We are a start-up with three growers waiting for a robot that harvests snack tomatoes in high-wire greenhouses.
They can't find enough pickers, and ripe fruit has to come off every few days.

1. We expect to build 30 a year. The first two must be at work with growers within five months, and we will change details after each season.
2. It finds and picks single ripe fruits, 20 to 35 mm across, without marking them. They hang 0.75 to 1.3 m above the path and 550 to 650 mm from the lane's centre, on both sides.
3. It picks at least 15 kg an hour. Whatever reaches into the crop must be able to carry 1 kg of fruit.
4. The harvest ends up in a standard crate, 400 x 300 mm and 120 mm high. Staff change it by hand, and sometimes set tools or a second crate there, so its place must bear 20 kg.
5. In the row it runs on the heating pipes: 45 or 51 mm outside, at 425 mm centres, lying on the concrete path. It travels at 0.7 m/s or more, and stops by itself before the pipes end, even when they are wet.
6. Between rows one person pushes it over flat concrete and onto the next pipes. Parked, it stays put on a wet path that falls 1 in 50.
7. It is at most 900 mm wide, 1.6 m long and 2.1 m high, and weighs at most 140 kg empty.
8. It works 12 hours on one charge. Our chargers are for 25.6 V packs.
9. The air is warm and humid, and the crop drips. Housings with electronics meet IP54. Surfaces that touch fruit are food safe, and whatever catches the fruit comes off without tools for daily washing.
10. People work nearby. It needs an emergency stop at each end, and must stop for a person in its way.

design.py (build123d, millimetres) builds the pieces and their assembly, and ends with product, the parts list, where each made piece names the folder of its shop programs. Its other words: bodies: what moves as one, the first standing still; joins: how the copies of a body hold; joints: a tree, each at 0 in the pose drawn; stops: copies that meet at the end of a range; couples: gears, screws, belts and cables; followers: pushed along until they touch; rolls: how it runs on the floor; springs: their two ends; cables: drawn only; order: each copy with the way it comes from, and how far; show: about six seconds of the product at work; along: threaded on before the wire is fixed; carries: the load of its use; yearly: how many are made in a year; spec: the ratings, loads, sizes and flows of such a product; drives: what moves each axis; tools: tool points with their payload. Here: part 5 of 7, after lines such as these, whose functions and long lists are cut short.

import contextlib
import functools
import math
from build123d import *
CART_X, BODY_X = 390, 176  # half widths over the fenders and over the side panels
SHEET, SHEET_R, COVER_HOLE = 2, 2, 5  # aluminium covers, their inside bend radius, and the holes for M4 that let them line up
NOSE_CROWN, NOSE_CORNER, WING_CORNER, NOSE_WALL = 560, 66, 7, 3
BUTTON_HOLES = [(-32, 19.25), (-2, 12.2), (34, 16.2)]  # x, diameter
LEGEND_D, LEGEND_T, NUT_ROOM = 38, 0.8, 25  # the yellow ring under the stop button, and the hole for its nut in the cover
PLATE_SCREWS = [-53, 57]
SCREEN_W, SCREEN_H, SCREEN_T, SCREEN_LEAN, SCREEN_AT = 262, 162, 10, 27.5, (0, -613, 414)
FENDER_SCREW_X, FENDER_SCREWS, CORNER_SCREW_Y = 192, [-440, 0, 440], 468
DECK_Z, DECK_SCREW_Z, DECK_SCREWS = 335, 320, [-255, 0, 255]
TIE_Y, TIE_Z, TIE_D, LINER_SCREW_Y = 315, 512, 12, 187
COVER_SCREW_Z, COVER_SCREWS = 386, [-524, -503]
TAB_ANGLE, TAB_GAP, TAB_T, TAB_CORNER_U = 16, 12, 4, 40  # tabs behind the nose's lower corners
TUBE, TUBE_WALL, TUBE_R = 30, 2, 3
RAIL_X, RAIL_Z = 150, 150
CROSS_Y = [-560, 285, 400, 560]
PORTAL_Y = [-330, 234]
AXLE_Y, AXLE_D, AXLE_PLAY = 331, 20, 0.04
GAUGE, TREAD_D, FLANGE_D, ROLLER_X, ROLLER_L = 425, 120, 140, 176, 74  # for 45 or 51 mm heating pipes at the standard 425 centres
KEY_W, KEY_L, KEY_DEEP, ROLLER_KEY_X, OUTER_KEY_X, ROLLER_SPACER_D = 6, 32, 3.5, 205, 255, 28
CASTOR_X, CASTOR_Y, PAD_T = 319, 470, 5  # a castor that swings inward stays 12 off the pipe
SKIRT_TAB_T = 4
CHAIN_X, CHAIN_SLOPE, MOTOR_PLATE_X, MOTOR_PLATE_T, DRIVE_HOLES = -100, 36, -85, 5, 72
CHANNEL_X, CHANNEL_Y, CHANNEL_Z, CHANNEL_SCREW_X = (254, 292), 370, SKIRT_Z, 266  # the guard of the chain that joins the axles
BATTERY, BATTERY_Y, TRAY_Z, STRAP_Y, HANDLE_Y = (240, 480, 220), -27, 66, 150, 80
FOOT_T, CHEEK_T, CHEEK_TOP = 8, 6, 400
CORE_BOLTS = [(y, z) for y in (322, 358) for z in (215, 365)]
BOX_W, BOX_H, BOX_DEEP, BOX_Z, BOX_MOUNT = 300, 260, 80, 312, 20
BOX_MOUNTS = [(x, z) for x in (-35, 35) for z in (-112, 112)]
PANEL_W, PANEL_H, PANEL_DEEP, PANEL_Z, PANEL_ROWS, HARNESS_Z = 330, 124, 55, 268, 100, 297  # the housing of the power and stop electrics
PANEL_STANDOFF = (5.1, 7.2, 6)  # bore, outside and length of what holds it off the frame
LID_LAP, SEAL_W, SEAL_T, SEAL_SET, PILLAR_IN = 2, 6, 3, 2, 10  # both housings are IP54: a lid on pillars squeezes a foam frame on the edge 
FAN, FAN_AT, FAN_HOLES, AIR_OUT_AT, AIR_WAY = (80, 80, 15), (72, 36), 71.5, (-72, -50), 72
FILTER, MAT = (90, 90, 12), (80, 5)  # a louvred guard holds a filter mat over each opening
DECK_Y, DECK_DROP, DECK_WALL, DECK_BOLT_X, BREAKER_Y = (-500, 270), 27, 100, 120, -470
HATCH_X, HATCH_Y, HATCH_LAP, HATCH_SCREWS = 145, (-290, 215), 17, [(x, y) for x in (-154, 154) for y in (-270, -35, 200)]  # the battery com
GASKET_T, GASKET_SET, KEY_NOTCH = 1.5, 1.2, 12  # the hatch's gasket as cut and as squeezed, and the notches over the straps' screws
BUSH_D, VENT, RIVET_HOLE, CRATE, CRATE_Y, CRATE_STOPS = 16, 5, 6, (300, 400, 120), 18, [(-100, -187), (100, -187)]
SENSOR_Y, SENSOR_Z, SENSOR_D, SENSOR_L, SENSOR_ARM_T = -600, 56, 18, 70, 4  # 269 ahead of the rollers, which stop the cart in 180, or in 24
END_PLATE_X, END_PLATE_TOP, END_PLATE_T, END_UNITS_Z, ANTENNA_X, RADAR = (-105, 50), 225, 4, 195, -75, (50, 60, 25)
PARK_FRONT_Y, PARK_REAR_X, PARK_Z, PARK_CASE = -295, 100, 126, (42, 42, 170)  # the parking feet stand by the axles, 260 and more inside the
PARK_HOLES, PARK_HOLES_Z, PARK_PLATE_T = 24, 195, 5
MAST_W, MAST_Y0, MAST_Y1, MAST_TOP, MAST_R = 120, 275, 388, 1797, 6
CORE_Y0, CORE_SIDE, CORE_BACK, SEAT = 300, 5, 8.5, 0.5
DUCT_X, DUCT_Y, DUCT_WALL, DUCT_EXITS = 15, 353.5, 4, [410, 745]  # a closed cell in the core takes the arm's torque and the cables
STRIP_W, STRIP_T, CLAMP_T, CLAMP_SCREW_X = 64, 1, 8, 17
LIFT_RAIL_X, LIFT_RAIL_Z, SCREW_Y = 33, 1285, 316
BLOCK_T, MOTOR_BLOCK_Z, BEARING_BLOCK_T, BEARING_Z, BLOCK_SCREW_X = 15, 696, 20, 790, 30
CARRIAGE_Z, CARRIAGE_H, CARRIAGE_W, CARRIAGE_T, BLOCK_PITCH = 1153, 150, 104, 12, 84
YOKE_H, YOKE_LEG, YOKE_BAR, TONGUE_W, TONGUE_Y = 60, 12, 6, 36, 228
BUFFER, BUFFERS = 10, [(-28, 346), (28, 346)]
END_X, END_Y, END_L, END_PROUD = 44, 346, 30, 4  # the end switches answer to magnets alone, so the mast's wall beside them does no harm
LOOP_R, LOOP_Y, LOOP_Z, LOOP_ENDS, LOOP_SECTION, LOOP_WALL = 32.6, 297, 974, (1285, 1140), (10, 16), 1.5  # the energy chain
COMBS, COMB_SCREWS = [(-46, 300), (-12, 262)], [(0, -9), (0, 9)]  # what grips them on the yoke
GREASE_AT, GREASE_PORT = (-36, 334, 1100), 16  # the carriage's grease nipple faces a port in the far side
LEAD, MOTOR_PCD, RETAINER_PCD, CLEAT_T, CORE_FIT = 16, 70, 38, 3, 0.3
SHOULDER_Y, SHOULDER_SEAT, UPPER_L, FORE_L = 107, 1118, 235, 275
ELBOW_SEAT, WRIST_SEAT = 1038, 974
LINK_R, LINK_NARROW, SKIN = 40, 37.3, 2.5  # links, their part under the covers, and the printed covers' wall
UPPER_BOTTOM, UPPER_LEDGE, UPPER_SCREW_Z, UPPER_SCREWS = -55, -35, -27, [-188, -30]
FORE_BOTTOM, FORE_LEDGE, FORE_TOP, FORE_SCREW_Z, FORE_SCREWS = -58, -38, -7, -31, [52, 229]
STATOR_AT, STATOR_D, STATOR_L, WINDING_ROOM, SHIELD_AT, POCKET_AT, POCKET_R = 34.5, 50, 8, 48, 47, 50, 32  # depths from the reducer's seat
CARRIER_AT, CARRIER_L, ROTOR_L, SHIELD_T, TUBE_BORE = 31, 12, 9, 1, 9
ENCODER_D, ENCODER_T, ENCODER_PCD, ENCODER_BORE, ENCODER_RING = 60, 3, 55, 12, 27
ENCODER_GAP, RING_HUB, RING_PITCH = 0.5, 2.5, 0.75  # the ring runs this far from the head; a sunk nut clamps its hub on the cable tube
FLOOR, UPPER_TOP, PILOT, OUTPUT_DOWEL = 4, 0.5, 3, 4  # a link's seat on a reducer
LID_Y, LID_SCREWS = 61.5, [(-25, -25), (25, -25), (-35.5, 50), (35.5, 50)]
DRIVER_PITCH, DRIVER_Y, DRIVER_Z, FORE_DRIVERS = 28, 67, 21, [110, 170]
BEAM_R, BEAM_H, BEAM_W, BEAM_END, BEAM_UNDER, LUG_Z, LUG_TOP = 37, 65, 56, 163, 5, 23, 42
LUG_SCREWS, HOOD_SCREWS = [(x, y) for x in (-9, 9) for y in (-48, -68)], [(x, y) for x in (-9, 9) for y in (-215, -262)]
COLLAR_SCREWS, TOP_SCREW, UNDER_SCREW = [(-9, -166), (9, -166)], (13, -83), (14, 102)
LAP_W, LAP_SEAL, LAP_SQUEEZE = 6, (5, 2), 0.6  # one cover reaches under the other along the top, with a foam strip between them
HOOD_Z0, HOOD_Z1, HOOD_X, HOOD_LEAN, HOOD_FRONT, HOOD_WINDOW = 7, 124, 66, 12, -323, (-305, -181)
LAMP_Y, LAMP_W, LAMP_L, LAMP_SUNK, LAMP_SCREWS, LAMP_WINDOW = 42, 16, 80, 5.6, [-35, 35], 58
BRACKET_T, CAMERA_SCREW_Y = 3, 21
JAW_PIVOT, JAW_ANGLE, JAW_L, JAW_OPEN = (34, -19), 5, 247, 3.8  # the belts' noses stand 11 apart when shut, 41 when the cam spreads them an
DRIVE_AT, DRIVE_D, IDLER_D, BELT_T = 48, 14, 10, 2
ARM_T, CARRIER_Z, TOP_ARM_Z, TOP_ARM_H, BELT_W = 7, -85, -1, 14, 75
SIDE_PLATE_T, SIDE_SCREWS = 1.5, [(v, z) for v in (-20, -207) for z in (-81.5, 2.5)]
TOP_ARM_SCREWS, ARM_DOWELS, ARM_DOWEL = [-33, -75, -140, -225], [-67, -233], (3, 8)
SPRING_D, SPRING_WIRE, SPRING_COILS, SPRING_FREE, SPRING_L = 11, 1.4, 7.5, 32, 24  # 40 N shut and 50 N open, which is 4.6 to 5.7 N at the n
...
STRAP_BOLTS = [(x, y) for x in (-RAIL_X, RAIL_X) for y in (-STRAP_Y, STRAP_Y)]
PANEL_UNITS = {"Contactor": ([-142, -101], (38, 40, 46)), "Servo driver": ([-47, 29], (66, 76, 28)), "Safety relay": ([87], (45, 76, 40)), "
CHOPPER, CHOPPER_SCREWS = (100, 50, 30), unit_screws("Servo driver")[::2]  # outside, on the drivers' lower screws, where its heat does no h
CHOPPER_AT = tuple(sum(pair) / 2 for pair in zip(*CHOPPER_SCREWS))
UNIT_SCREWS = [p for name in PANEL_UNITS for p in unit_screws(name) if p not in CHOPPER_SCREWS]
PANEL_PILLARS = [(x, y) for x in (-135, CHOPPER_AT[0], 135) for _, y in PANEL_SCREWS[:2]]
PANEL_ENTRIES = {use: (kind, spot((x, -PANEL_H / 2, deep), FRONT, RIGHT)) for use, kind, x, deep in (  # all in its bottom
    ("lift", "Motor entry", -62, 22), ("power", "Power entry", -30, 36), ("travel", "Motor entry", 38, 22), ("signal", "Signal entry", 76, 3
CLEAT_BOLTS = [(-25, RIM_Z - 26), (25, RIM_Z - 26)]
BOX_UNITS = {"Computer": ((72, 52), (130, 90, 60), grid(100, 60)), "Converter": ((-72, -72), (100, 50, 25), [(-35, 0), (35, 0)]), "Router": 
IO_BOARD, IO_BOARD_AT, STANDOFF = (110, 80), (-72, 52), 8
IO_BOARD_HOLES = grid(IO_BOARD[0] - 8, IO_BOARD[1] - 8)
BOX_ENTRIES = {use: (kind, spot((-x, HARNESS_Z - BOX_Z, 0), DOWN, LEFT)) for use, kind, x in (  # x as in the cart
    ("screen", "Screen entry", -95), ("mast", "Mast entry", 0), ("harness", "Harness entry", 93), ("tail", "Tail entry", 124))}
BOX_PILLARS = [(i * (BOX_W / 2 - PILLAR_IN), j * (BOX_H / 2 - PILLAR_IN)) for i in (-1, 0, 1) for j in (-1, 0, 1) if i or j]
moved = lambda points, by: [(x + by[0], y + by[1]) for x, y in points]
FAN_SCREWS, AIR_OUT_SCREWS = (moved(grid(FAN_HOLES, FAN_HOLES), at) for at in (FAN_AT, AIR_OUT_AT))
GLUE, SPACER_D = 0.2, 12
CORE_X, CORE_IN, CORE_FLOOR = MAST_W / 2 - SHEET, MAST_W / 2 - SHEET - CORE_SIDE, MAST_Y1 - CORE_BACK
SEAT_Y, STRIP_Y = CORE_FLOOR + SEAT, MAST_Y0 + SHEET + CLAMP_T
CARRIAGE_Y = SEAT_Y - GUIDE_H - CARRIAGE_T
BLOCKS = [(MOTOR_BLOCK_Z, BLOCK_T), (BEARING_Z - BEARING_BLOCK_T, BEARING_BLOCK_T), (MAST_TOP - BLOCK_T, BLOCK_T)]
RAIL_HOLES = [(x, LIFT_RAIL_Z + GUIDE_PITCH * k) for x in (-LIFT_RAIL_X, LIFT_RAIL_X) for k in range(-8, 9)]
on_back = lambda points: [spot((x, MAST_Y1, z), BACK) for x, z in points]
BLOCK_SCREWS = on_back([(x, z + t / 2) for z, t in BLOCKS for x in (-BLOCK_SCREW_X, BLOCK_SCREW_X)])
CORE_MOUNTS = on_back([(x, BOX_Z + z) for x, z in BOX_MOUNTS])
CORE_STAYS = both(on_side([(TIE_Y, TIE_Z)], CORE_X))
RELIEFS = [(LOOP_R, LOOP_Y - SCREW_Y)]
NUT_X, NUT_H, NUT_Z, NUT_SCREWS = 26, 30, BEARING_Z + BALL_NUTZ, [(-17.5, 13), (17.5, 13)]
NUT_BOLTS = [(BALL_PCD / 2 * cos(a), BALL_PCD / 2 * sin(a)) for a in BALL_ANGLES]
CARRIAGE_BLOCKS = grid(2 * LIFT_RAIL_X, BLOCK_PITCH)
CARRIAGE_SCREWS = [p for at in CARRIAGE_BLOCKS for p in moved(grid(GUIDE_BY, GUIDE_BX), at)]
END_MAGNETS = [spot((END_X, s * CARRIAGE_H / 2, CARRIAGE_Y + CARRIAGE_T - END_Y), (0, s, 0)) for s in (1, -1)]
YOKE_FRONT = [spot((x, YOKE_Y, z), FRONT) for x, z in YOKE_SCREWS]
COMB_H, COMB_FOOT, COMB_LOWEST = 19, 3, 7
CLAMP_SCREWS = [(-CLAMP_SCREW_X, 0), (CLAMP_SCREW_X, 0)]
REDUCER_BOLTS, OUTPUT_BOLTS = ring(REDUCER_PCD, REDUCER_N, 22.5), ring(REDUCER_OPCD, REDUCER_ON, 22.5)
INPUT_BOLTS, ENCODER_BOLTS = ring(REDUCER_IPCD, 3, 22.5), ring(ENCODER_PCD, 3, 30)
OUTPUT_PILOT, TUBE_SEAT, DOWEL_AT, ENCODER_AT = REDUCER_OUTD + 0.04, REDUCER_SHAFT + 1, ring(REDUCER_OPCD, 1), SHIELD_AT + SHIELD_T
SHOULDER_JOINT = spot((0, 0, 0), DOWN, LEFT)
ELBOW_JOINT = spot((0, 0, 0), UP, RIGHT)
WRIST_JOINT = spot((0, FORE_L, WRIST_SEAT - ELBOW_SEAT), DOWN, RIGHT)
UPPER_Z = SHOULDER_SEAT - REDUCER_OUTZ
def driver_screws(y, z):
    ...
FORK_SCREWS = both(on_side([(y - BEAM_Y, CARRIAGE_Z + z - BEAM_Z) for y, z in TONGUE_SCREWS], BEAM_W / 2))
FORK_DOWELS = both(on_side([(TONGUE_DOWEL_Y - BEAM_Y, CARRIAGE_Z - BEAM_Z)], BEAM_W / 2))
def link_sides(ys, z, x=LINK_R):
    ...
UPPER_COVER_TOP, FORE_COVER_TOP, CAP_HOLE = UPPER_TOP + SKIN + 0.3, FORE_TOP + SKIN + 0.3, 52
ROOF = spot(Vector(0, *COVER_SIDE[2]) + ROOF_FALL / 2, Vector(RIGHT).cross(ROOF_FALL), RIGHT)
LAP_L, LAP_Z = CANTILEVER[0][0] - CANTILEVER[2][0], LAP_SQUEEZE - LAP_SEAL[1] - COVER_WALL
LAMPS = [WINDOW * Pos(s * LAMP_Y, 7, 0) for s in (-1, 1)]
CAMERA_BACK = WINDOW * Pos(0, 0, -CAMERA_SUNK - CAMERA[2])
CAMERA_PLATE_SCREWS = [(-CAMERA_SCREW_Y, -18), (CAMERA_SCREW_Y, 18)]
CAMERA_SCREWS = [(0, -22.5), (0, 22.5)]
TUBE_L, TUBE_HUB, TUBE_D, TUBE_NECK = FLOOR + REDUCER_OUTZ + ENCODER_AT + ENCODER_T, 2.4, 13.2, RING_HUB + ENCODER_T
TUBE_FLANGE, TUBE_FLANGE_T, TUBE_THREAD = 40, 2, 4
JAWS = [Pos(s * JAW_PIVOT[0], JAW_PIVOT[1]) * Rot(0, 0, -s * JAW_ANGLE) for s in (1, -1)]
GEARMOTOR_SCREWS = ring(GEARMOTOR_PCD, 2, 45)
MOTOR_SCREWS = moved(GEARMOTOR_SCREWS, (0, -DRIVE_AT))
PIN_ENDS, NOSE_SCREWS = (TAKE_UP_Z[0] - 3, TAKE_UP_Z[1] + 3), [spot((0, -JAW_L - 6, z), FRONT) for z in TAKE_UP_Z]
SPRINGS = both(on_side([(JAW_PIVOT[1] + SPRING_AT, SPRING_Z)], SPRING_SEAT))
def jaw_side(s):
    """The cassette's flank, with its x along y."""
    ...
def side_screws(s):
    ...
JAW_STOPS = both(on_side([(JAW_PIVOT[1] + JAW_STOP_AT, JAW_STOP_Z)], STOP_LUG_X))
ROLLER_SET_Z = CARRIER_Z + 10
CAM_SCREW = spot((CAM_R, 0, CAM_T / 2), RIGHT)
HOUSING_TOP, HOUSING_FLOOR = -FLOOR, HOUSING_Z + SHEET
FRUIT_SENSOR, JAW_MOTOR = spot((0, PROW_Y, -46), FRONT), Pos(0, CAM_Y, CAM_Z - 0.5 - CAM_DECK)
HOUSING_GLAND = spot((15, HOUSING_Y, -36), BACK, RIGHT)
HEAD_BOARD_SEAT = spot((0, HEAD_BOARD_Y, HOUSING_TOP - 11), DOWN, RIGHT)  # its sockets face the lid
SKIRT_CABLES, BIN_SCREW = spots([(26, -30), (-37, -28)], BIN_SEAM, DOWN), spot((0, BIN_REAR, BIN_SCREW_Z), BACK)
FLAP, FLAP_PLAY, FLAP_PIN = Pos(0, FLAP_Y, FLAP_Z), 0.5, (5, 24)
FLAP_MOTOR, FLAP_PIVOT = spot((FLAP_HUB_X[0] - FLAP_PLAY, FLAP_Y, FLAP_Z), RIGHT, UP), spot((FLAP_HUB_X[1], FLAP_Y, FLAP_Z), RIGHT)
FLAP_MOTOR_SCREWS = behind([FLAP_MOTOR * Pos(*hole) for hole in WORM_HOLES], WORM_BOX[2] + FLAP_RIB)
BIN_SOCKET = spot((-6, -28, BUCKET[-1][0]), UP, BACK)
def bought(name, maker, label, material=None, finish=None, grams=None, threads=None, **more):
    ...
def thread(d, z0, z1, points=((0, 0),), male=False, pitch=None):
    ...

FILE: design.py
for name, d, deep, proud, label, finish, grams in (("Start button", 19, 34, 2.5, "lit push button 19 mm, green, 24 V", "#1fa878 plastic", 22), ("Mode button", 12, 22, 3, "push button 12 mm, 24 V", "stainless steel", 8),
                                                   ("Charge socket", 19, 26, 4, "charging socket 19 mm, 2 poles, 30 V 20 A", "nickel", 20), ("Key switch", 12, 24, 3, "key switch 12 mm, 24 V", "nickel", 12)):
    bought(name, functools.partial(panel_unit, d, deep, proud), label, "stainless steel 303", finish, grams, thread(d, 0, -12, male=True, pitch=1))
bought("Ring nut", lambda: nut(ENCODER_BORE, 14, ENCODER_T), f"panel nut M12 x {RING_PITCH}", "brass", "nickel", 1.3, thread(ENCODER_BORE, 0, ENCODER_T, pitch=RING_PITCH))
for d, af, grams in ((19, 22, 3), (SENSOR_D, 24, 5), (12, 14, 1.3)):
    bought(f"Panel nut M{d}", functools.partial(nut, d, af, 3), f"panel nut M{d} x 1", "brass", "nickel", grams, thread(d, 0, 3, pitch=1))
for name, label, sizes in (("Nut M3", "ISO4032 M3", (3, 5.5, 2.4)), ("Nut M4", "ISO4032 M4", (4, 7, 3.2)), ("Nut M6", "ISO4032 M6", (6, 10, 5.2)), ("Lock nut M8", "ISO7040 M8", (8, 13, 6.8, 2.4)),
                           ("Thin nut M8x1", "ISO4035 M8x1", (8, 13, 4)), ("Thin nut M12x1", "ISO4035 M12x1", (12, 18, 6)), ("Gland nut", "ISO4035 M12x1.5", (12, 18, 6))):
    bought(name, functools.partial(nut, *sizes), label)
bought("Washer M6", lambda: sleeve(6.4, 12, 1.6), "ISO7089 M6")
bought("Washer M10", lambda: sleeve(10.5, 20, 2), "ISO7089 M10")
bought("Clinch nut M3", lambda: clinch_nut(3, 6.3, 1.5), "CLINCH M3")
bought("Clinch nut M4", lambda: clinch_nut(4, 7.9, 2), "CLINCH M4")
bought("Rivet nut", make_rivet_nut, "blind rivet nut M4, flat head, sheet 0.5-3, steel", "zinc steel", "zinc steel", 1.38, thread(4, RIVET_HT - RIVET_L + RIVET_TL, RIVET_HT - RIVET_L))
bought("Standoff", lambda: sleeve(3, CLINCH_HOLE[3], STANDOFF), f"STANDOFF M3x{STANDOFF}")
bought("Insert", make_insert, "INSERT M4x6")
bought("Crate", make_crate, "Euro crate 400 x 300 x 120", "PP", "#2a2c30 plastic", 850, prop=True)

# ==== Where each copy goes, what it moves with, and in which order
# Screws of the drives, the arm and the head that have no lock nut go in with medium threadlocker. Cut edges of sheet are brushed round.
PLACES, BODIES, JOINS, STEPS = {}, {"frame": []}, [], [[]]


def axis_of(place):
    return Plane(place).z_dir


def numbers(vector):
    return [round(v, 4) + 0 for v in Vector(vector)]


def copy_of(name, place, body):
    PLACES.setdefault(name, []).append(place)
    BODIES.setdefault(body, []).append(f"{name}-{len(PLACES[name])}")
    return BODIES[body][-1]


def step(copies, way, travel):
    """way: where they come from, or a list of moves from their place outward."""
    how = {"path": [numbers(move) for move in way]} if isinstance(way, list) else {"in_place": way} if isinstance(way, str) else {"from": numbers(way), "travel": travel}
    STEPS[-1].append({"put": copies, **how})


def put(name, places, travel, way=None, body="frame", join=None):
    """Copies of one piece, each from its own z unless a way is given. join: (to what, how)."""
    places, by_way = places if isinstance(places, list) else [places], {}
    copies = [copy_of(name, place, body) for place in places]
    for copy, place in zip(copies, places):
        by_way.setdefault(tuple(numbers(axis_of(place))) if way is None else 0, []).append(copy)
    for own, some in by_way.items():
        step(some, own or way, travel)
    if join:
        others = join[0] if len(join[0]) == len(copies) else join[0] * len(copies)
        JOINS.extend([copy, other, join[1]] for copy, other in zip(copies, others))
    return copies


def unit(parts, place, travel, way=UP):
    """The parts of a bought unit, each with its body, in one step."""
    copies = [copy_of(name, place, body) for name, body in parts.items()]
    step(copies, way, travel)
    return copies


def fasten(kind, d, length, places, body="frame", travel=0, way=None):
    name = f"{kind} screw {'' if kind == 'Tapping' else 'M'}{d}x{length}"
    bought(name, functools.partial(screw, kind, d, length), f"{STANDARDS[kind]}{d}x{length}", finish="stainless steel")
    return put(name, places, travel or length + 2, way, body)


@contextlib.contextmanager
def group(name, travel, way):
    STEPS.append([])
    yield
    steps = STEPS.pop()
    STEPS[-1].append({"group": name, "steps": steps})
    step(["@" + name], way, travel)


def on(place, points, z=0):
    return [place * Pos(x, y, z) for x, y in points]


def under(place, points, z=0):
    return behind(on(place, points), -z)


def weld(name, places, way, to, travel=60):
    return put(name, places, travel, way, join=(to, "weld"))


def housing(name, end, place, w, entries):
    """A tray with its ends welded in, and its cable entries. The screws that pass its walls are set in sealant."""
    body = put(name, place, 10)
    weld(end, [place * turn * spot((w / 2 - SHEET, 0, 0), RIGHT, BACK) for turn in (HERE, TURN)], None, body, 10)
    for kind, hole in entries.values():
        put(kind, place * hole, 15, join=(body, "snap"))
    return body


def lid_pillars(name, place, points):
    put(name, on(place, points, SHEET), 90)
    fasten("Button", 4, 8, under(place, points))


HERE = Location()

# ---- Frame
rails = put("Rail", Pos(RAIL_X, 0, RAIL_Z) * Rot(0, 0, 90), 60, UP)
crosses = weld("Cross tube", [Pos(0, y, RAIL_Z) for y in CROSS_Y], LEFT, rails)
rails += put("Rail", TURN * PLACES["Rail"][0], 60, LEFT)
JOINS += [[cross, rails[1], "weld"] for cross in crosses]
SIDES = list(zip((HERE, TURN), (RIGHT, LEFT), ([rails[0]], [rails[1]])))
outriggers = weld("Outrigger", [Pos(0, y, RAIL_UNDER - TUBE / 2) for y in (-CASTOR_Y, CASTOR_Y)], DOWN, rails[:1])
JOINS += [[outrigger, rails[1], "weld"] for outrigger in outriggers]
CASTORS = [spot((x, y, CASTOR_H), UP, FRONT) for x in (CASTOR_X, -CASTOR_X) for y in (-CASTOR_Y, CASTOR_Y)]
weld("Castor pad", CASTORS, DOWN, outriggers * 2)
JOINS += [[*weld("Motor plate", MOTOR_PLATE, UP, crosses[:1], 120), outriggers[0], "weld"]]
posts = []
for turn, out, rail in SIDES:
    weld("Weld bush", [turn * Pos(RAIL_X, y, RAIL_UNDER) for y in BUSH_Y], UP, rail)
    posts += weld("Post", [spot((out[0] * RAIL_X, y, RAIL_TOP + POST_L / 2), FRONT, UP) for y in PORTAL_Y], UP, rail)
    tabs = [spot((OUTRIGGER_L / 2 + SKIRT_TAB_T, -CASTOR_Y, RAIL_UNDER), LEFT, FRONT), spot((OUTRIGGER_L / 2, CASTOR_Y, RAIL_UNDER), RIGHT, BACK)]
    weld("Skirt tab", [turn * tab for tab in tabs], out, outriggers[::out[0]])
    weld("Cover tab", [turn * TAB, turn * TURN * across(TAB) * Pos(0, 0, TAB_T) * Rot(0, 180, 0)], DOWN, rail)
beams = weld("Deck beam", [Pos(0, y, DECK_BEAM_Z) for y in PORTAL_Y], UP, posts[:2])
JOINS += [[beam, post, "weld"] for beam, post in zip(beams, posts[2:])]
RAIL_SENSOR = Pos(GAUGE / 2, SENSOR_Y, RAIL_UNDER - TUBE - SENSOR_ARM_T)
weld("Sensor arm", [RAIL_SENSOR, TURN * RAIL_SENSOR], DOWN, outriggers)
END_PLATE = spot((0, CROSS_Y[0] - TUBE / 2, 0), FRONT, RIGHT)
weld("End plate", [END_PLATE, TURN * END_PLATE], UP, crosses[::3])
foot = weld("Mast foot", Pos(0, 0, RAIL_TOP), UP, crosses[1:2])
JOINS += [[*foot, crosses[2], "weld"]]
weld("Mast cheek", [spot((x, 0, 0), RIGHT, BACK) for x in (CORE_X + CORE_FIT, -CORE_X - CORE_FIT - CHEEK_T)], UP, foot)
PARK_OFF = TUBE / 2 + PARK_PLATE_T + PARK_CASE[1] / 2
PARKS = [Pos(RAIL_X - PARK_OFF, PARK_FRONT_Y, PARK_Z) * Rot(0, 0, -90), Pos(PARK_REAR_X, CROSS_Y[1] - PARK_OFF, PARK_Z)]
PARK_PLATES = [place * spot((0, PARK_CASE[1] / 2 + PARK_PLATE_T, 0), FRONT, RIGHT) for place in PARKS]
weld("Foot plate", PARK_PLATES, None, [rails[0], crosses[1]])
PANEL_OFF = PANEL_STANDOFF[2] - SHEET
PANEL = spot((0, PORTAL_Y[0] - TUBE / 2 - RIVET_HT - PANEL_OFF, PANEL_Z), FRONT, RIGHT)
DECK_BOLTS = [(x, y) for x in (-DECK_BOLT_X, DECK_BOLT_X) for y in PORTAL_Y]
# Rivet nuts are drawn as sold; setting folds their necks behind the tube's wall
put("Rivet nut", on(PANEL, PANEL_SCREWS, -RIVET_HT - PANEL_OFF), 15, join=([posts[2], beams[0], posts[0], beams[0]], "crimp"))
put("Rivet nut", spots(DECK_BOLTS, DECK_Z - RIVET_HT), 15, join=(beams * 2, "crimp"))
put("Rivet nut", spots(CHANNEL_SCREWS, RAIL_UNDER), 15, join=(outriggers, "crimp"))

# ---- Running gear
for k, place in enumerate(CASTORS, 1):
    unit({"Castor plate": "frame", "Castor fork": f"castor fork {k}", "Castor wheel": f"castor wheel {k}"}, place, 60, DOWN)
    for bolt in under(place, grid(CASTOR_HX, CASTOR_HY), -CASTOR_PT):
        fasten("Button", 8, 20, bolt, way=[(0, 0, -22), (math.copysign(12, bolt.position.X - place.position.X), 0, 0), (0, 0, -100)])
    put("Lock nut M8", on(place, grid(CASTOR_HX, CASTOR_HY), PAD_T), 30)
PANEL_LID, CHOPPER_BASE = PANEL * Pos(0, 0, PANEL_DEEP + SEAL_SET), PANEL * Pos(*CHOPPER_AT, -PANEL_OFF) * Rot(0, 180, 0)
with group("drive panel", 0, [(0, -10, 0), (0, 0, 200)]):
    panel = housing("Drive panel", "Panel end", PANEL, PANEL_W, PANEL_ENTRIES)
    put("Clinch nut M4", under(PANEL, UNIT_SCREWS), 10, join=(panel, "press"))
    put("Panel standoff", under(PANEL, PANEL_SCREWS + CHOPPER_SCREWS, SHEET), 70, FRONT, join=(panel, "press"))
    for name, (xs, _) in PANEL_UNITS.items():
        put(name, on(PANEL, [(x, 0) for x in xs], SHEET), 60)
    fasten("Button", 4, 8, on(PANEL, UNIT_SCREWS, SHEET + FOOTED_T), travel=60)
    lid_pillars("Panel pillar", PANEL, PANEL_PILLARS)
fasten("Button", 4, 16, on(PANEL, PANEL_SCREWS, SHEET), travel=60)
put("Brake chopper", CHOPPER_BASE, 60)
fasten("Button", 4, 14, on(PANEL, CHOPPER_SCREWS, SHEET + FOOTED_T), way=[(0, -70, 0), (0, 0, 200)])
with group("panel lid", 0, [(0, -5, 0), (0, 0, 200)]):
    put("Panel gasket", sunk([PANEL_LID], SEAL_T), 10, BACK, join=(put("Panel lid", PANEL_LID, 10), "glue"))
fasten("Button", 4, 8, on(PANEL_LID, PANEL_PILLARS, SHEET))
AXLE_SPROCKET, MOTOR_SPROCKET = CHAIN * Pos(CHAIN_C, 0) * Rot(0, 0, 78), CHAIN * Rot(0, 0, 90)
AXLE_CHAIN = spot((-AXLE_ENDS[0] - SPROCKET_T / 2, -AXLE_Y, AXLE_Z), LEFT, BACK)
for body, shift, phase in (("front axle", 0, 0), ("rear axle", 2 * AXLE_Y, 180 / SPROCKET_N)):
    place, y = Pos(0, shift, 0) * AXLE_SPROCKET * Pos(0, 0, CHAIN_X) * Rot(0, 0, phase), shift - AXLE_Y
    pillows = [spot((s * RAIL_X, y, RAIL_UNDER), DOWN, (0, s, 0)) for s in (1, -1)]
    with group(body, 150, DOWN):
        put("Axle", place, 10, body=body)
        if not shift:
            put("Axle key", place * AXLE_KEYS[3], 10, body=body)
            put("Axle sprocket", AXLE_SPROCKET, 220, body=body)
            fasten("Set", 6, 5, AXLE_SPROCKET * spot((AXLE_D / 2 - KEY_DEEP + KEY_W + 5, 0, SPROCKET_L / 2), RIGHT), body)
        for pillow, out in zip(pillows, (RIGHT, LEFT)):
            unit({"Pillow block": "frame", "Pillow outer ring": "frame", "Pillow inner ring": body}, pillow, 180, out)
            for grub in sunk([pillow * PILLOW_RACE * grub for grub in PILLOW_GRUBS], AXLE_PLAY / 2 - 5):  # they come in the ring and are only run down
                fasten("Set", PILLOW_GRUB, 5, grub, body, way=[axis_of(grub) * 4.5, axis_of(pillow * PILLOW_RACE) * 3, axis_of(grub) * 60])
    feet = [p for pillow in pillows for p in on(pillow, [(-PILLOW_E / 2, 0), (PILLOW_E / 2, 0)], PILLOW_G)]
    put("Washer M10", feet, 60)
    fasten("Cap", 10, 35, sunk(feet, -2))
    rollers, ends = [place * flip * Pos(0, 0, ROLLER_X) for flip in (HERE, Rot(180, 0, 0))], [place * face for face in AXLE_FACES]
    put("Roller spacer", sunk(rollers, ROLLER_SPACER_L), 120, body=body)
    put("Axle key", [place * seat for seat in AXLE_KEYS[:3]], 10, body=body)
    put("Rail roller", rollers, 110, body=body)
    outer = place * Pos(0, 0, AXLE_ENDS[0] + SPROCKET_T / 2)
    put("Axle sprocket", outer, 40, RIGHT, body)
    put("End washer", ends, 20, body=body)
    fasten("Cap", 8, 16, sunk(ends, -2), body)
put("Axle chain", AXLE_CHAIN, 0, "wound")  # the slots of the rear pillow blocks set its tension
with group("axle chain guard", 60, RIGHT):
    put("Wear strip", Pos(AXLE_CHAIN.position.X, 0, CHANNEL_Z + SHEET), 10, join=(put("Axle chain guard", HERE, 10), "glue"))
fasten("Button", 4, 16, spots(CHANNEL_SCREWS, CHANNEL_TOP))
TRAVEL_MOTOR = spot((MOTOR_PLATE_X + MOTOR_PLATE_T, DRIVE_Y, DRIVE_Z), LEFT, FRONT)
TRAVEL_OUT = MOTOR_SPROCKET * Pos(0, 0, CHAIN_X - TRAVEL_MOTOR.position.X)
step([copy_of("Travel motor", TRAVEL_MOTOR, "frame"), copy_of("Travel shaft", TRAVEL_OUT, "travel shaft")], RIGHT, 300)
put("Washer M6", on(TRAVEL_MOTOR, grid(DRIVE_HOLES, DRIVE_HOLES), MOTOR_PLATE_T), 20)
fasten("Cap", 6, 16, on(TRAVEL_MOTOR, grid(DRIVE_HOLES, DRIVE_HOLES), MOTOR_PLATE_T + 1.6))
put("Motor key", TRAVEL_OUT * MOTOR_KEY, 10, body="travel shaft")
put("Motor sprocket", MOTOR_SPROCKET, 40, body="travel shaft")
fasten("Set", 5, 6, MOTOR_SPROCKET * spot((TRAVEL_SHAFT[0] / 2 + 2 + 6, 0, SPROCKET_L / 2), RIGHT), "travel shaft")
put("Chain", CHAIN, 0, "wound")  # laid round the sprockets and closed with a connecting link
ALONG_CHAIN = Plane(CHAIN).x_dir
for name, screws, way in (("Chain guard", GUARD_SCREWS, [ALONG_CHAIN * -260]), ("Guard end", END_SCREWS, [ALONG_CHAIN * 33, (0, 0, -150)])):
    with group(name.lower(), 0, way):
        put("Insert", under(CHAIN, screws, GUARD_FACE), 10, join=(put(name, CHAIN, 10), "press"))  # melted in
    fasten("Button", 4, 10, under(CHAIN, screws, GUARD_FACE - MOTOR_PLATE_T), way=[(20, 0, 0), (0, 20, 0), (0, 0, -150)])
RADAR_AT, ANTENNA = END_PLATE * Pos(0, END_UNITS_Z, END_PLATE_T) * Rot(0, 0, 90), TURN * END_PLATE * Pos(ANTENNA_X, END_UNITS_Z, END_PLATE_T)
for turn in (HERE, TURN):
    put("Rail sensor", turn * spot((GAUGE / 2, SENSOR_Y, SENSOR_Z), DOWN), 90)
    put("Panel nut M18", [turn * RAIL_SENSOR * Pos(0, 0, SENSOR_ARM_T), *behind([turn * RAIL_SENSOR], 0)], 50)
    put("Radar", turn * RADAR_AT, 30)  # it looks through the end cover, whose paint has mica and no metal in it
    fasten("Button", 4, 8, on(turn * END_PLATE, RADAR_SCREWS, END_PLATE_T + FOOTED_T))
FEET = {}
for body, place, back in zip(("front foot", "rear foot"), PARKS, PARK_PLATES):
    seat = place * Pos(0, 0, -PARK_SPRING_L)
    with group(body, 30, axis_of(back)):
        parts = unit({"Foot actuator": "frame", "Foot rod": body}, place, 10)
        spring = put("Foot spring", seat, 70, DOWN)  # the foot is screwed on with the rod run out, against 103 N
        put("Parking foot", seat, 25, DOWN, body)
    fasten("Button", 5, 12, under(back, PARK_SCREWS))
    FEET[body] = (place, parts, {"copy": spring[0], "from": ["frame", numbers(place.position)], "to": [body, numbers(seat.position)]})
put("Antenna", ANTENNA, 20)
put("Thin nut M12x1", behind([ANTENNA], END_PLATE_T), 20)

# ---- Battery and decks
put("Battery tray", Pos(0, BATTERY_Y, TRAY_Z), 280)
put("Battery", Pos(0, BATTERY_Y, TRAY_Z + SHEET), 280)
put("Battery strap", [Pos(0, y, RAIL_TOP + SHEET) for y in (-STRAP_Y, STRAP_Y)], 140)
fasten("Cap", 10, 25, spots(STRAP_BOLTS, RAIL_TOP + SHEET + STRAP_T))
BREAKER = Pos(0, BREAKER_Y, DECK_Z)
with group("crate deck", 60, UP):
    deck = put("Crate deck", Pos(0, 0, DECK_Z), 10)
    put("Clinch nut M4", behind(both(PANEL_DECK), 2 * SHEET) + spots(HATCH_SCREWS, DECK_Z, DOWN), 10, join=(deck, "press"))
    put("Breaker", BREAKER, 20, DOWN)
    put("Breaker boot", BREAKER * Pos(0, 0, SHEET), 20)
    fasten("Button", 3, 8, on(BREAKER, BREAKER_SCREWS, SHEET + BOOT_T))
fasten("Button", 4, 16, spots(DECK_BOLTS[::2], DECK_Z + SHEET))
with group("rear deck", 100, UP):
    put("Rear deck", HERE, 10)
    put("Crate sensor", CRATE_SENSOR * Pos(0, 0, 9), 50)
    put("Thin nut M12x1", [CRATE_SENSOR, *behind([CRATE_SENSOR], SHEET)], 40)
put("Far rear deck", HERE, 100)
fasten("Button", 4, 16, BAY_SCREWS)

# ---- Mast
SCREW_AXIS = lambda z: Pos(0, SCREW_Y, z)
CARRIAGE, YOKE_TOP = spot((0, CARRIAGE_Y + CARRIAGE_T, CARRIAGE_Z), FRONT, RIGHT), CARRIAGE_Z + YOKE_H / 2
LOOP_RUN, LOOP_END, GREASE_BLOCK = Pos(LOOP_R, LOOP_Y, BLOCKS[2][0]), Pos(-LOOP_R, LOOP_Y, NUT_Z + NUT_H), spot((GREASE_AT[0], CARRIAGE_Y, GREASE_AT[2]), FRONT, RIGHT)


def ball_bearing(size, place, travel):
    return unit({f"Inner ring {size}": "lift screw", f"Outer ring {size}": "frame"}, place, travel)


def stroke_end_parts(face, t):
    """The buffers and the switch in a block; face looks at the carriage."""
    s = axis_of(face).Z
    put("Lift buffer", on(face, [(x, s * (y - SCREW_Y)) for x, y in BUFFERS]), 15)
    put("End switch", on(face, [(END_X, s * (END_Y - SCREW_Y))], END_PROUD), END_L + 5, -axis_of(face))
    put("Thin nut M8x1", under(face, [(END_X, s * (END_Y - SCREW_Y))], -t), 15)

with group("mast", 400, UP):
    core = put("Mast core", HERE, 10)
    put("Duct grommet", [spot((0, DUCT_Y + DUCT_WALL, z), FRONT) for z in DUCT_EXITS], 12, join=(core, "snap"))
    put("Guide rail", [spot((x, SEAT_Y, LIFT_RAIL_Z), FRONT, UP) for x in (-LIFT_RAIL_X, LIFT_RAIL_X)], 100)
    fasten("Cap", 4, 16, [spot((x, SEAT_Y - GUIDE_HR + GUIDE_SINK, z), FRONT) for x, z in RAIL_HOLES])
    put("Guide block", [spot((x, SEAT_Y, CARRIAGE_Z + z), FRONT, UP) for x, z in CARRIAGE_BLOCKS], 760, UP, "carriage")
    with group("lift screw", 120, FRONT):
        ball_screw = unit({"Ball screw": "lift screw", "Ball nut": "carriage"}, SCREW_AXIS(BEARING_Z), 10)[:1]
        put("Nut bracket", SCREW_AXIS(NUT_Z), 680, body="carriage")
        fasten("Cap", 4, 20, under(SCREW_AXIS(NUT_Z), NUT_BOLTS, -BALL_FT), "carriage")
        put("Energy chain end", LOOP_END, 20, LEFT, "carriage")
        fasten("Button", 3, 8, [LOOP_END * p for p in behind(on_side(LOOP_END_SCREWS, LOOP_R - NUT_X), LOOP_BRACKET_T)], "carriage")
        put("Carriage plate", CARRIAGE, 20, BACK, "carriage")
        fasten("Cap", 6, 16, under(CARRIAGE, NUT_SCREWS, 6.5), "carriage")
        put("End magnet", [CARRIAGE * place for place in END_MAGNETS], 15, body="carriage")
        with group("fixed bearing", 70, DOWN):
            put("Bearing block", SCREW_AXIS(BLOCKS[1][0]), 10)
            for z in (16, 8):
                ball_bearing("6001", SCREW_AXIS(BEARING_Z - z), 20)
            put("Bearing retainer", SCREW_AXIS(BEARING_Z), 10)
            fasten("Button", 3, 8, on(SCREW_AXIS(BEARING_Z), ring(RETAINER_PCD, 3, 90), 3))
            stroke_end_parts(SCREW_AXIS(BEARING_Z), BEARING_BLOCK_T)
        put("Bearing spacer", SCREW_AXIS(BEARING_Z - 24), 40, DOWN, "lift screw")
        for z in (24, 30):  # a nut, and the one that locks it
            put("Thin nut M12x1", SCREW_AXIS(BEARING_Z - z) * Rot(180, 0, 0), 35, body="lift screw")
        with group("floating bearing", 30, UP):
            block = put("Top block", SCREW_AXIS(BLOCKS[2][0]), 10)
            ball_bearing("6000", SCREW_AXIS(BEARING_Z + BALL_LT), 15)
            put("Cable bush", on(SCREW_AXIS(MAST_TOP), RELIEFS), 15, join=(block, "press"))  # drawn as squeezed by its hole
            stroke_end_parts(SCREW_AXIS(BLOCKS[2][0]) * Rot(180, 0, 0), BLOCK_T)
            put("Energy chain run", LOOP_RUN, 60, FRONT)
            fasten("Button", 3, 8, under(LOOP_RUN, RUN_SCREWS, -LOOP_BRACKET_T))
        put("Circlip", SCREW_AXIS(BEARING_Z + BALL_LT + BALL_KB), 10, body="lift screw", join=(ball_screw, "snap"))
    fasten("Countersunk", 6, 20, BLOCK_SCREWS[2:])
    fasten("Cap", 4, 12, on(CARRIAGE, CARRIAGE_SCREWS, CARRIAGE_T - 4.5), "carriage")
    put("Grease distributor", GREASE_BLOCK, 0, [(0, -2, 0), (0, 0, -20), (0, -80, 0)], "carriage")
    fasten("Cap", 4, 20, on(GREASE_BLOCK, DISTRIBUTOR_SCREWS, DISTRIBUTOR[2]), "carriage")
    put("Energy chain bend", Pos(0, LOOP_Y, LOOP_Z), 40, FRONT, "chain loop")
    with group("lift motor", 0, [(0, 0, -20), (0, -120, 0)]):
        put("Motor block", SCREW_AXIS(MOTOR_BLOCK_Z), 10)
        shaft = unit({"Lift motor": "frame", "Lift shaft": "lift screw"}, SCREW_AXIS(MOTOR_BLOCK_Z) * Rot(0, 0, 90), 40, DOWN)[1:]
        fasten("Cap", 5, 20, under(SCREW_AXIS(MOTOR_BLOCK_Z), ring(MOTOR_PCD, 4, 45), -8))
        coupling = SCREW_AXIS(MOTOR_BLOCK_Z + BLOCK_T + 1)
        JOINS.append([*put("Coupling", coupling, 20, body="lift screw", join=(shaft, "clamp")), *ball_screw, "clamp"])
        fasten("Cap", 3, 12, [coupling * p for p in COUPLING_SCREWS], "lift screw", 60)
    fasten("Countersunk", 6, 20, BLOCK_SCREWS[:2])
    put("Slot strip", HERE, 40, FRONT)
    clamps = [spot((0, STRIP_Y, z), FRONT, RIGHT) for z in CLAMP_Z]
    put("Strip clamp", clamps, 30)
    fasten("Countersunk", 4, 16, [p for clamp in clamps for p in on(clamp, CLAMP_SCREWS, CLAMP_T)])
    put("Nut M4", under(clamps[0], CLAMP_SCREWS, -STRIP_T), 12)
    with group("yoke", 80, FRONT):
        yoke = put("Yoke", Pos(0, 0, CARRIAGE_Z), 10, body="carriage")
        for comb in on(HERE, COMBS, YOKE_TOP):
            put("Cable comb", comb, 20, body="carriage")
            fasten("Button", 3, 8, on(comb, COMB_SCREWS, COMB_FOOT), "carriage")
    fasten("Cap", 4, 50, [Pos(0, 0, CARRIAGE_Z) * p for p in sunk(YOKE_FRONT, 22)], "carriage")
    put("Mast shell", HERE, 80, RIGHT)
    put("Port plug", GREASE_HOLE, 10, join=(put("Far mast shell", HERE, 80, LEFT), "snap"))
    fasten("Button", 4, 6, SHELL_SIDES)
    fasten("Button", 3, 8, SHELL_FRONT)
    put("Mast cap", Pos(0, 0, MAST_TOP), 30)
    fasten("Cap", 4, 16, spots(CAP_SCREWS, MAST_TOP + 6))
put("Mast grommet", sunk(on_back([(0, HARNESS_Z)]), CORE_BACK), 15, join=(core, "snap"))
core_bolts = both(on_side(CORE_BOLTS, CORE_X + CORE_FIT + CHEEK_T))
fasten("Cap", 8, 25, core_bolts)
for place in behind(core_bolts, CHEEK_T + CORE_FIT + CORE_SIDE):
    put("Lock nut M8", place, 0, [axis_of(place) * 20, (0, FOOT_Y[0] - 9 - place.position.Y, 0), (-400, 0, 0)])
with group("cleat", 120, BACK):
    put("Clinch nut M4", behind(CLEAT_SCREWS, SHEET + CLEAT_T), 10, join=(put("Deck cleat", HERE, 10), "press"))
fasten("Button", 5, 10, sunk(on_back(CLEAT_BOLTS), -CLEAT_T))
fasten("Button", 4, 8, CLEAT_SCREWS)
fasten("Set", 4, 12, sunk(CORE_STAYS, CORE_SIDE - 12))
put("Mast stay", CORE_STAYS, 20)

# ---- Electronics box
BOX = spot((0, MAST_Y1 + BOX_MOUNT, BOX_Z), BACK, LEFT)
put("Box mount", CORE_MOUNTS, 15)
with group("electronics", 0, [(0, 50, 0), (0, 0, 60), (0, 200, 0)]):
    box = housing("Electronics box", "Box end", BOX, BOX_W, BOX_ENTRIES)
    put("Standoff", on(BOX, moved(IO_BOARD_HOLES, IO_BOARD_AT)), 15, FRONT, join=(box, "press"))
    for name, (at, _, threads) in BOX_UNITS.items():
        put(name, on(BOX, [at], SHEET), 90)
        fasten("Button", 4, 6, under(BOX, moved(threads, at)))
    put("Safety board", on(BOX, [IO_BOARD_AT], STANDOFF), 90)
    fasten("Button", 3, 6, on(BOX, moved(IO_BOARD_HOLES, IO_BOARD_AT), STANDOFF + 1.6))
    lid_pillars("Box pillar", BOX, BOX_PILLARS)
fasten("Button", 6, 8, on(BOX, BOX_MOUNTS, SHEET), travel=100)
BOX_LID = BOX * Pos(0, 0, BOX_DEEP + SEAL_SET)
with group("box lid", 40, BACK):
    lid = put("Box lid", BOX_LID, 10)
    put("Clinch nut M4", under(BOX_LID, AIR_OUT_SCREWS), 10, join=(lid, "press"))
    put("Box gasket", sunk([BOX_LID], SEAL_T), 10, FRONT, join=(lid, "glue"))
    put("Fan", under(BOX_LID, [FAN_AT]), 30)  # it blows in, so that the box breathes through its filters alone
    for name in ("Filter mat", "Filter guard"):
        put(name, on(BOX_LID, [FAN_AT, AIR_OUT_AT], SHEET), 20)
    fasten("Button", 4, 20, on(BOX_LID, FAN_SCREWS + AIR_OUT_SCREWS, SHEET + FILTER[2]))
fasten("Button", 4, 8, on(BOX_LID, BOX_PILLARS, SHEET))

# ---- Arm
BEAM, UPPER = Pos(0, SHOULDER_Y, SHOULDER_SEAT), Pos(0, SHOULDER_Y, UPPER_Z)
FORE = Pos(0, SHOULDER_Y - UPPER_L, ELBOW_SEAT)
HEAD = Pos(0, SHOULDER_Y - UPPER_L + FORE_L, WRIST_SEAT - REDUCER_OUTZ)
SEATS = {"shoulder": BEAM * SHOULDER_JOINT, "elbow": FORE * ELBOW_JOINT, "wrist": FORE * WRIST_JOINT}
DRIVE_PARTS = {}


def joint_drive(joint, link, case_body, out_body):
    """Stator, reducer with its rotor, shield and encoder head, in the bores of a link."""
    seat, rotor = SEATS[joint], f"{joint} rotor"
    out = axis_of(seat)
    stator = put("Stator", sunk([seat], STATOR_AT), 50, body=case_body, join=(link, "glue"))
    with group(f"{joint} reducer", 55, out):
        reducer = unit({"Reducer housing": case_body, "Reducer output": out_body, "Reducer input": rotor}, seat * Rot(0, 0, 22.5), 10)
        put("Output dowel", on(seat, DOWEL_AT, REDUCER_OUTZ - OUTPUT_DOWEL), 10, body=out_body, join=(reducer[1:2], "press"))
        carrier = put("Rotor carrier", sunk([seat], CARRIER_AT), 10, -out, rotor)
        magnets = put("Rotor", sunk([seat], CARRIER_AT + CARRIER_L), 25, -out, rotor, (carrier, "glue"))
        fasten("Button", 3, 14, under(seat, INPUT_BOLTS, -CARRIER_AT - CARRIER_L), rotor)
    fasten("Cap", 3, 12, on(seat, REDUCER_BOLTS, REDUCER_FT), case_body)
    put("Motor shield", behind([seat], SHIELD_AT), 25, body=case_body)
    put("Encoder head", behind([seat], ENCODER_AT), 25, body=case_body)
    fasten("Cap", 2.5, 8, under(seat, ENCODER_BOLTS, -ENCODER_AT - ENCODER_T), case_body)
    DRIVE_PARTS[joint] = (stator + magnets, reducer)


def joint_output(joint, body):
    """The screws of the next link, and its cable tube with the encoder's ring, which so reads the joint's own angle. With the nut and the screws out, the joint comes apart."""
    seat = SEATS[joint]
    put("Cable tube", sunk([seat], -REDUCER_OUTZ - FLOOR), TUBE_L + 60, body=body)
    fasten("Cap", 3, 10, on(seat, OUTPUT_BOLTS, REDUCER_OUTZ + FLOOR + TUBE_FLANGE_T), body, 70)
    for name in ("Encoder ring", "Ring nut"):
        put(name, behind([seat], ENCODER_AT), 25, body=body)


def link_lid(place, body):
    put("Link lid", place, 5, DOWN, body)
    fasten("Button", 3, 6, under(place, LID_SCREWS), body)


with group("cantilever", 60, FRONT):
    beam = put("Cantilever beam", BEAM, 10, body="carriage")
    joint_drive("shoulder", beam, "carriage", "upper arm")
    put("Joint driver", BEAM * Pos(0, DRIVER_Y, DRIVER_Z), 50, body="carriage")
    fasten("Countersunk", 3, 20, [BEAM * p for p in driver_screws(DRIVER_Y, BEAM_UNDER)], "carriage")
put("Fork dowel", [BEAM * p for p in sunk(FORK_DOWELS, 18)], 30, body="carriage", join=(yoke, "press"))
fasten("Cap", 6, 20, [BEAM * p for p in FORK_SCREWS], "carriage")
put("Upper link", UPPER, 30, DOWN, "upper arm")
joint_output("shoulder", "upper arm")
link_lid(UPPER * Pos(0, 0, UPPER_BOTTOM) * TURN, "upper arm")
with group("forearm", 40, DOWN):
    fore = put("Fore link", FORE, 10, body="forearm")
    joint_drive("elbow", fore, "forearm", "upper arm")
    joint_drive("wrist", fore, "forearm", "head")
    put("Joint driver", on(FORE, [(0, y) for y in FORE_DRIVERS], FORE_BOTTOM + FLOOR), 60, body="forearm")
    fasten("Countersunk", 3, 8, [FORE * p for y in FORE_DRIVERS for p in driver_screws(y, FORE_BOTTOM)], "forearm")
    frame = put("Head frame", HEAD, 30, DOWN, "head")
    joint_output("wrist", "head")
    put("Fore cover", FORE, 60, body="forearm")
    fasten("Button", 3, 8, [FORE * p for p in link_sides(FORE_SCREWS, FORE_SCREW_Z)], "forearm")
joint_output("elbow", "upper arm")
link_lid(FORE * Pos(0, 0, FORE_BOTTOM), "forearm")
cover = put("Upper cover", UPPER, 300, FRONT, "upper arm")
fasten("Button", 3, 8, [UPPER * p for p in link_sides(UPPER_SCREWS, UPPER_SCREW_Z)], "upper arm")
put("Elbow cap", UPPER * Pos(0, -UPPER_L, UPPER_COVER_TOP), 20, body="upper arm", join=(cover, "glue"))
CAMERA_BACKS, LAMP_SEATS = [BEAM * p for p in both([CAMERA_BACK])], [BEAM * p for p in sunk(both(LAMPS), LAMP_SUNK)]
with group("camera head", 80, FRONT):
    bracket = put("Camera bracket", BEAM, 10, body="carriage")
    put("Clinch nut M4", under(BEAM, LUG_SCREWS, LUG_Z - BRACKET_T) + on(BEAM, HOOD_SCREWS + COLLAR_SCREWS, LUG_Z), 10, body="carriage", join=(bracket, "press"))
    put("Hood collar", BEAM, 0, [(0, 0, -2.5), (0, 150, 0)], "carriage")
    fasten("Button", 4, 20, under(BEAM, COLLAR_SCREWS, HOOD_Z0), "carriage")
    for k, back in enumerate(CAMERA_BACKS, 1):
        with group(f"camera {k}", 30, axis_of(back)):
            put("Depth camera", back, 10, body="carriage")
            put("Camera plate", back, 10, -axis_of(back), "carriage")
            fasten("Countersunk", 3, 6, under(back, CAMERA_SCREWS, -BRACKET_T), "carriage")
        fasten("Button", 3, 6, on(back, CAMERA_PLATE_SCREWS), "carriage")
    with group("hood", 160, FRONT):
        hood = put("Hood", BEAM, 10, body="carriage")
        put("Lamp board", LAMP_SEATS, 15, body="carriage")
        fasten("Tapping", 2.2, 6.5, [p for seat in LAMP_SEATS for p in on(seat, [(0, y) for y in LAMP_SCREWS], 1.6)], "carriage")
        put("Lamp window", sunk(LAMP_SEATS, SIDE_PLATE_T - LAMP_SUNK), 10, body="carriage", join=(hood, "glue"))  # in silicone, which peels off for a new lamp board
    fasten("Button", 4, 20, under(BEAM, HOOD_SCREWS, HOOD_Z0), "carriage")
fasten("Cap", 4, 25, on(BEAM, LUG_SCREWS, LUG_TOP), "carriage")
with group("left cover", 60, RIGHT):
    put("Lap seal", BEAM * ROOF * Pos(-LAP_W / 2, 0, LAP_Z), 10, body="carriage", join=(put("Left cantilever cover", BEAM, 10, body="carriage"), "glue"))
put("Right cantilever cover", BEAM, 60, LEFT, "carriage")
fasten("Button", 4, 12, [BEAM * p for p in both(spots([TOP_SCREW], LUG_TOP + BEAM_UNDER) + spots([UNDER_SCREW], 0, DOWN))], "carriage")

# ---- Head
CAM, HEAD_BOARD_AT = HEAD * Pos(0, CAM_Y, CAM_Z), HEAD * HEAD_BOARD_SEAT
with group("head housing", 30, DOWN):
    housing = put("Head housing", HEAD, 10, body="head")
    put("Insert", under(HEAD, SKIRT_SCREWS, LEG_Z), 10, body="head", join=(housing, "press"))  # melted in
    put("Fruit sensor", HEAD * FRUIT_SENSOR, 25, body="head", join=(housing, "glue"))
    put("Angle gland", HEAD * HOUSING_GLAND, 15, body="head")
    put("Gland nut", behind([HEAD * HOUSING_GLAND], SKIN), 15, body="head")
    jaw_motor = unit({"Jaw gearbox": "head", "Jaw motor": "head", "Jaw shaft": "cam"}, HEAD * JAW_MOTOR, 80, DOWN)
    fasten("Cap", 2.5, 5, on(HEAD * JAW_MOTOR, GEARMOTOR_SCREWS, CAM_DECK - 2.5), "head", 30)
    with group("cam", 30, UP):
        cam = put("Jaw cam", CAM, 10, body="cam")
        cam_pin = put("Cam pin", CAM * Pos(0, -CAM_PIN_R, 0.5), 15, body="cam", join=(cam, "press"))
    fasten("Set", 3, 6, sunk([CAM * CAM_SCREW], CAM_R + GEARMOTOR_SHAFT / 2 - GEARMOTOR_FLAT - 6), "cam", 20)
fasten("Cap", 3, 10, under(HEAD, FRAME_SCREWS, HOUSING_TOP - 3.5), "head", 110)
put("Head board", HEAD_BOARD_AT, 60, body="head")
fasten("Tapping", 2.2, 6.5, on(HEAD_BOARD_AT, HEAD_BOARD_HOLES, 1.6), "head", 70)
put("Housing lid", HEAD * Pos(0, 0, HOUSING_Z), 15, DOWN, "head")
fasten("Tapping", 2.9, 9.5, under(HEAD, HOUSING_POSTS, HOUSING_Z), "head")
CASSETTES = []

for s, side, name, belt, jaw, seat in zip((1, -1), ("near", "far"), ("Belt carrier", "Far belt carrier"), ("Teal belt", "Dark belt"), JAWS, SPRINGS):
    place, body, roller, deck_z = HEAD * jaw, f"{side} jaw", f"{side} roller", CARRIER_Z + ARM_T
    spring = put("Jaw spring", HEAD * seat, 30, body="head")
    with group(body, 60, (s, 0, 0)):
        carrier = put(name, place, 10, body=body)
        motor = unit({"Belt gearbox": body, "Belt motor": body, "Belt shaft": roller}, place * Pos(0, -DRIVE_AT, CARRIER_Z), 20, DOWN)
        fasten("Cap", 2.5, 8, on(place, MOTOR_SCREWS if s > 0 else [(-x, y) for x, y in MOTOR_SCREWS], deck_z - 2.5), body)
        drive = put("Drive roller", place * Pos(0, -DRIVE_AT), 100, body=roller)
        fasten("Set", 3, 5, place * spot((GEARMOTOR_FLAT - GEARMOTOR_SHAFT / 2 + 5, -DRIVE_AT, ROLLER_SET_Z), RIGHT), roller)
        put("Idler pin", place * Pos(0, -JAW_L), 10, body=body)
        put("Arm dowel", on(place, [(0, y) for y in ARM_DOWELS], TOP_ARM_Z - ARM_DOWEL[1] / 2), 10, body=body, join=(carrier, "press"))
        idler = put("Idler", place * Pos(0, -JAW_L), 90, body=f"{side} idler")
        band = put(belt, place, 90, body=body)  # drawn as fitted, stretched by a twentieth, which is 11 N a run; it comes off with side plate and top arm
        with group(f"{side} top arm", 15, UP):
            put("Roller bush", place * Pos(0, -DRIVE_AT, TOP_ARM_Z), 10, DOWN, body, (put("Top arm", place, 10, body=body), "press"))
        fasten("Tapping", 2.9, 13, on(place, [(0, y) for y in TOP_ARM_SCREWS], TOP_ARM_Z + 5), body)
        fasten("Cap", 2, 8, [place * screw for screw in NOSE_SCREWS], body)
    put("Pivot screw", place * Pos(0, 0, -FLOOR) * Rot(180, 0, 0), 130, body="head")  # tightened to 3 N m, as its shoulder seats on aluminium
    stop = put("Stop screw", HEAD * JAW_STOPS[s < 0], 35, body="head")
    CASSETTES.append({"side": side, "s": s, "place": place, "stops": [carrier + frame, carrier + stop], "cam": carrier + cam, "motor": motor[::2], "rollers": idler + drive, "belt": band[0],
                      "spring": {"copy": spring[0], "from": ["head", numbers((HEAD * seat).position)], "to": [body, numbers((HEAD * seat * Pos(0, 0, SPRING_L)).position)]}})
for cassette in CASSETTES:
    s, place, body = cassette["s"], cassette["place"], f"{cassette['side']} jaw"
    put("Side plate", place * jaw_side(s) * Pos(0, 0, SIDE_PLATE_T / 2) * Rot(90 - 90 * s, 0, 0), 10, (s, 0, 0), body)
    fasten("Tapping", 2.2, 6.5, [place * p for p in sunk(side_screws(s), -SIDE_PLATE_T)], body)
with group("skirt", 70, DOWN):
    put("Insert", sunk([HEAD * BIN_SCREW], SKIN), 10, body="head", join=(put("Skirt", HEAD, 10, body="head"), "press"))  # melted in
fasten("Cap", 4, 30, under(HEAD, SKIRT_SCREWS, BIN_SEAM), "head")
with group("bin", 0, [(0, BIN_SLIDE, 0), (0, 0, -60)]):
    catch_bin = put("Catch bin", HEAD, 10, body="head")
    bin_socket = put("Bin socket", HEAD * BIN_SOCKET, 20, body="head")
    put("Thin nut M8x1", behind([HEAD * BIN_SOCKET], SKIN), 100, body="head")
    with group("flap drive", 80, DOWN):
        put("Bin flap", HEAD * FLAP, 10, body="flap")
        flap_motor = unit({"Flap motor": "head", "Flap shaft": "flap"}, HEAD * FLAP_MOTOR, 50, LEFT)
        put("Cross pin", HEAD * FLAP_MOTOR * spot((-FLAP_HUB / 2, 0, WORM_PIN[1]), RIGHT), 25, body="flap", join=(flap_motor[1:], "press"))
    fasten("Cap", 3, 8, [HEAD * p for p in FLAP_MOTOR_SCREWS], "head", 70)
    put("Flap pin", sunk([HEAD * FLAP_PIVOT], 10), 70, body="head", join=(catch_bin, "press"))
put("Thumb screw", HEAD * BIN_SCREW, 12, body="head")
put("Bin plug", HEAD * BIN_SOCKET, 10, body="head", join=(bin_socket, "press"))

# ---- Covers of the cart
OTHER_END = Pos(0, 0, 2 * COVER_SCREW_Z) * Rot(180, 0, 0)
for k, (turn, out, _) in enumerate(SIDES, 1):
    at = lambda places: [turn * place for place in places]
    with group(f"side {k}", 60, out):
        panel = put("Side panel", turn, 10)
        put("Clinch nut M4", at(behind(PANEL_NUTS, 2 * SHEET)), 10, join=(panel, "press"))
        with group(f"liner {k}", 30, -Vector(out)):
            liner = put("Bay liner", turn * spot((BODY_X - 2 * SHEET, 0, TIE_Z), RIGHT, BACK), 10)
            put("Clinch nut M3", at(behind(PANEL_LINER, 2 * SHEET)), 10, join=(liner, "press"))
        fasten("Button", 3, 6, at(PANEL_LINER))
        for place in at([COVER_BRACKET, OTHER_END * COVER_BRACKET]):
            put("Insert", [place * p for p in BRACKET_INSERTS], 10, join=(put("Cover bracket", place, 30, -Vector(out), join=(panel, "glue")), "press"))  # melted in
    if k == 1:
        with group("tie rod", 30, LEFT):
            put("Tie rod", behind(PANEL_TIES[:1], SHEET), 10)
            collars = [spot((s * TIE_L / 2, -TIE_Y, TIE_Z), (-s, 0, 0), DOWN) for s in (1, -1)]
            put("Tie collar", collars[0], 20, RIGHT)
            put("Tie collar", collars[1], 20, LEFT)
            fasten("Set", 6, 5, [collar * COLLAR_GRUB for collar in collars])
    fasten("Button", 4, 8, at(PANEL_DECK))
    fasten("Button", 4, 10, at(PANEL_TIES))
    put("Fender", turn, 60, out)
    fasten("Button", 4, 8, at(on_fender(FENDER_SCREWS)))
    fasten("Button", 4, 6, at(FENDER_SKIRT))
ENDS = []
for turn, out, name, controls in ((HERE, FRONT, "Nose cover", ("Start button", "Mode button")), (TURN, BACK, "Rear cover", ("Charge socket", "Key switch"))):
    at, face = lambda places: [turn * place for place in places], turn * PLATE * Pos(0, 0, SHEET)
    with group(name.lower(), 200, out):
        shell = put(name, turn, 10)
        put("Cover spacer", at(behind(both([NOSE_FOOT]), NOSE_WALL + GLUE)), 20, join=(shell, "glue"))
        put("Button plate", turn * PLATE, 30)
        fasten("Button", 3, 10, on(face, [(x, 0) for x in PLATE_SCREWS]))
        put("Nut M3", under(face, [(x, 0) for x in PLATE_SCREWS], -SHEET - NOSE_WALL), 10)
        for control, (x, d) in zip(controls, BUTTON_HOLES):
            put(control, face * Pos(x, 0), 50)
            put(f"Panel nut M{int(d)}", under(face, [(x, 0)], -SHEET - NOSE_WALL), 40)
        stop = face * Pos(BUTTON_HOLES[2][0], 0, LEGEND_T)
        put("Legend ring", sunk([stop], LEGEND_T), 20)
        ENDS.append((stop, unit({"Stop body": "frame", "Stop head": "frame"}, stop, 30, out)))
        put("Stop nut", sunk([stop], LEGEND_T + SHEET - STOP_PANEL), 20, -Vector(out))
        put("Stop contacts", stop, 20, -Vector(out))
        if name == "Nose cover":
            put("Screen", sunk([SCREEN], SCREEN_T - GLUE), 30)
            fasten("Button", 4, 8, behind(SCREEN_SCREWS, NOSE_WALL))
    fasten("Button", 4, 20, at(both([NOSE_FOOT])))
    fasten("Button", 4, 8, at(both(NOSE_SIDE)))
    put("Left corner", turn, 230, axis_of(turn * CORNER_SKIRT[0]))
    put("Right corner", turn, 230, -axis_of(turn * CORNER_SKIRT[0]))
    fasten("Button", 4, 16, at(both([CORNER_FOOT])))
    fasten("Button", 4, 8, at(both(on_fender([-CORNER_SCREW_Y]))))
    fasten("Button", 4, 6, at(both(CORNER_SKIRT)))
HATCH, OVER_RIM = Pos(0, 0, DECK_Z + SHEET + GASKET_SET), [(0, 0, 215), (500, 0, 0)]
put("Hatch gasket", Pos(0, 0, DECK_Z + SHEET), 0, OVER_RIM, join=(deck, "glue"))
with group("hatch", 0, OVER_RIM):
    hatch = put("Battery hatch", HATCH, 10)
    put("Crate stop", on(HATCH, CRATE_STOPS, SHEET), 15)
    put("Nut M6", under(HATCH, CRATE_STOPS), 15)
fasten("Button", 4, 8, on(HATCH, HATCH_SCREWS, SHEET))
put("Crate", HATCH * Pos(0, CRATE_Y, SHEET), 0, OVER_RIM, join=(hatch, "rests"))

CABLES, RED, WIRE, BUS = [], "red rubber", "black rubber", "violet rubber"
LEAD_D, CORE_WAY = 1.4, CORE_FLOOR - 7.5
LANE_END, TAIL_Y, UNDER_BOX = PORTAL_Y[1] + TUBE, CROSS_Y[3] - 25, (CORE_Z + BOX_Z - BOX_H / 2) / 2
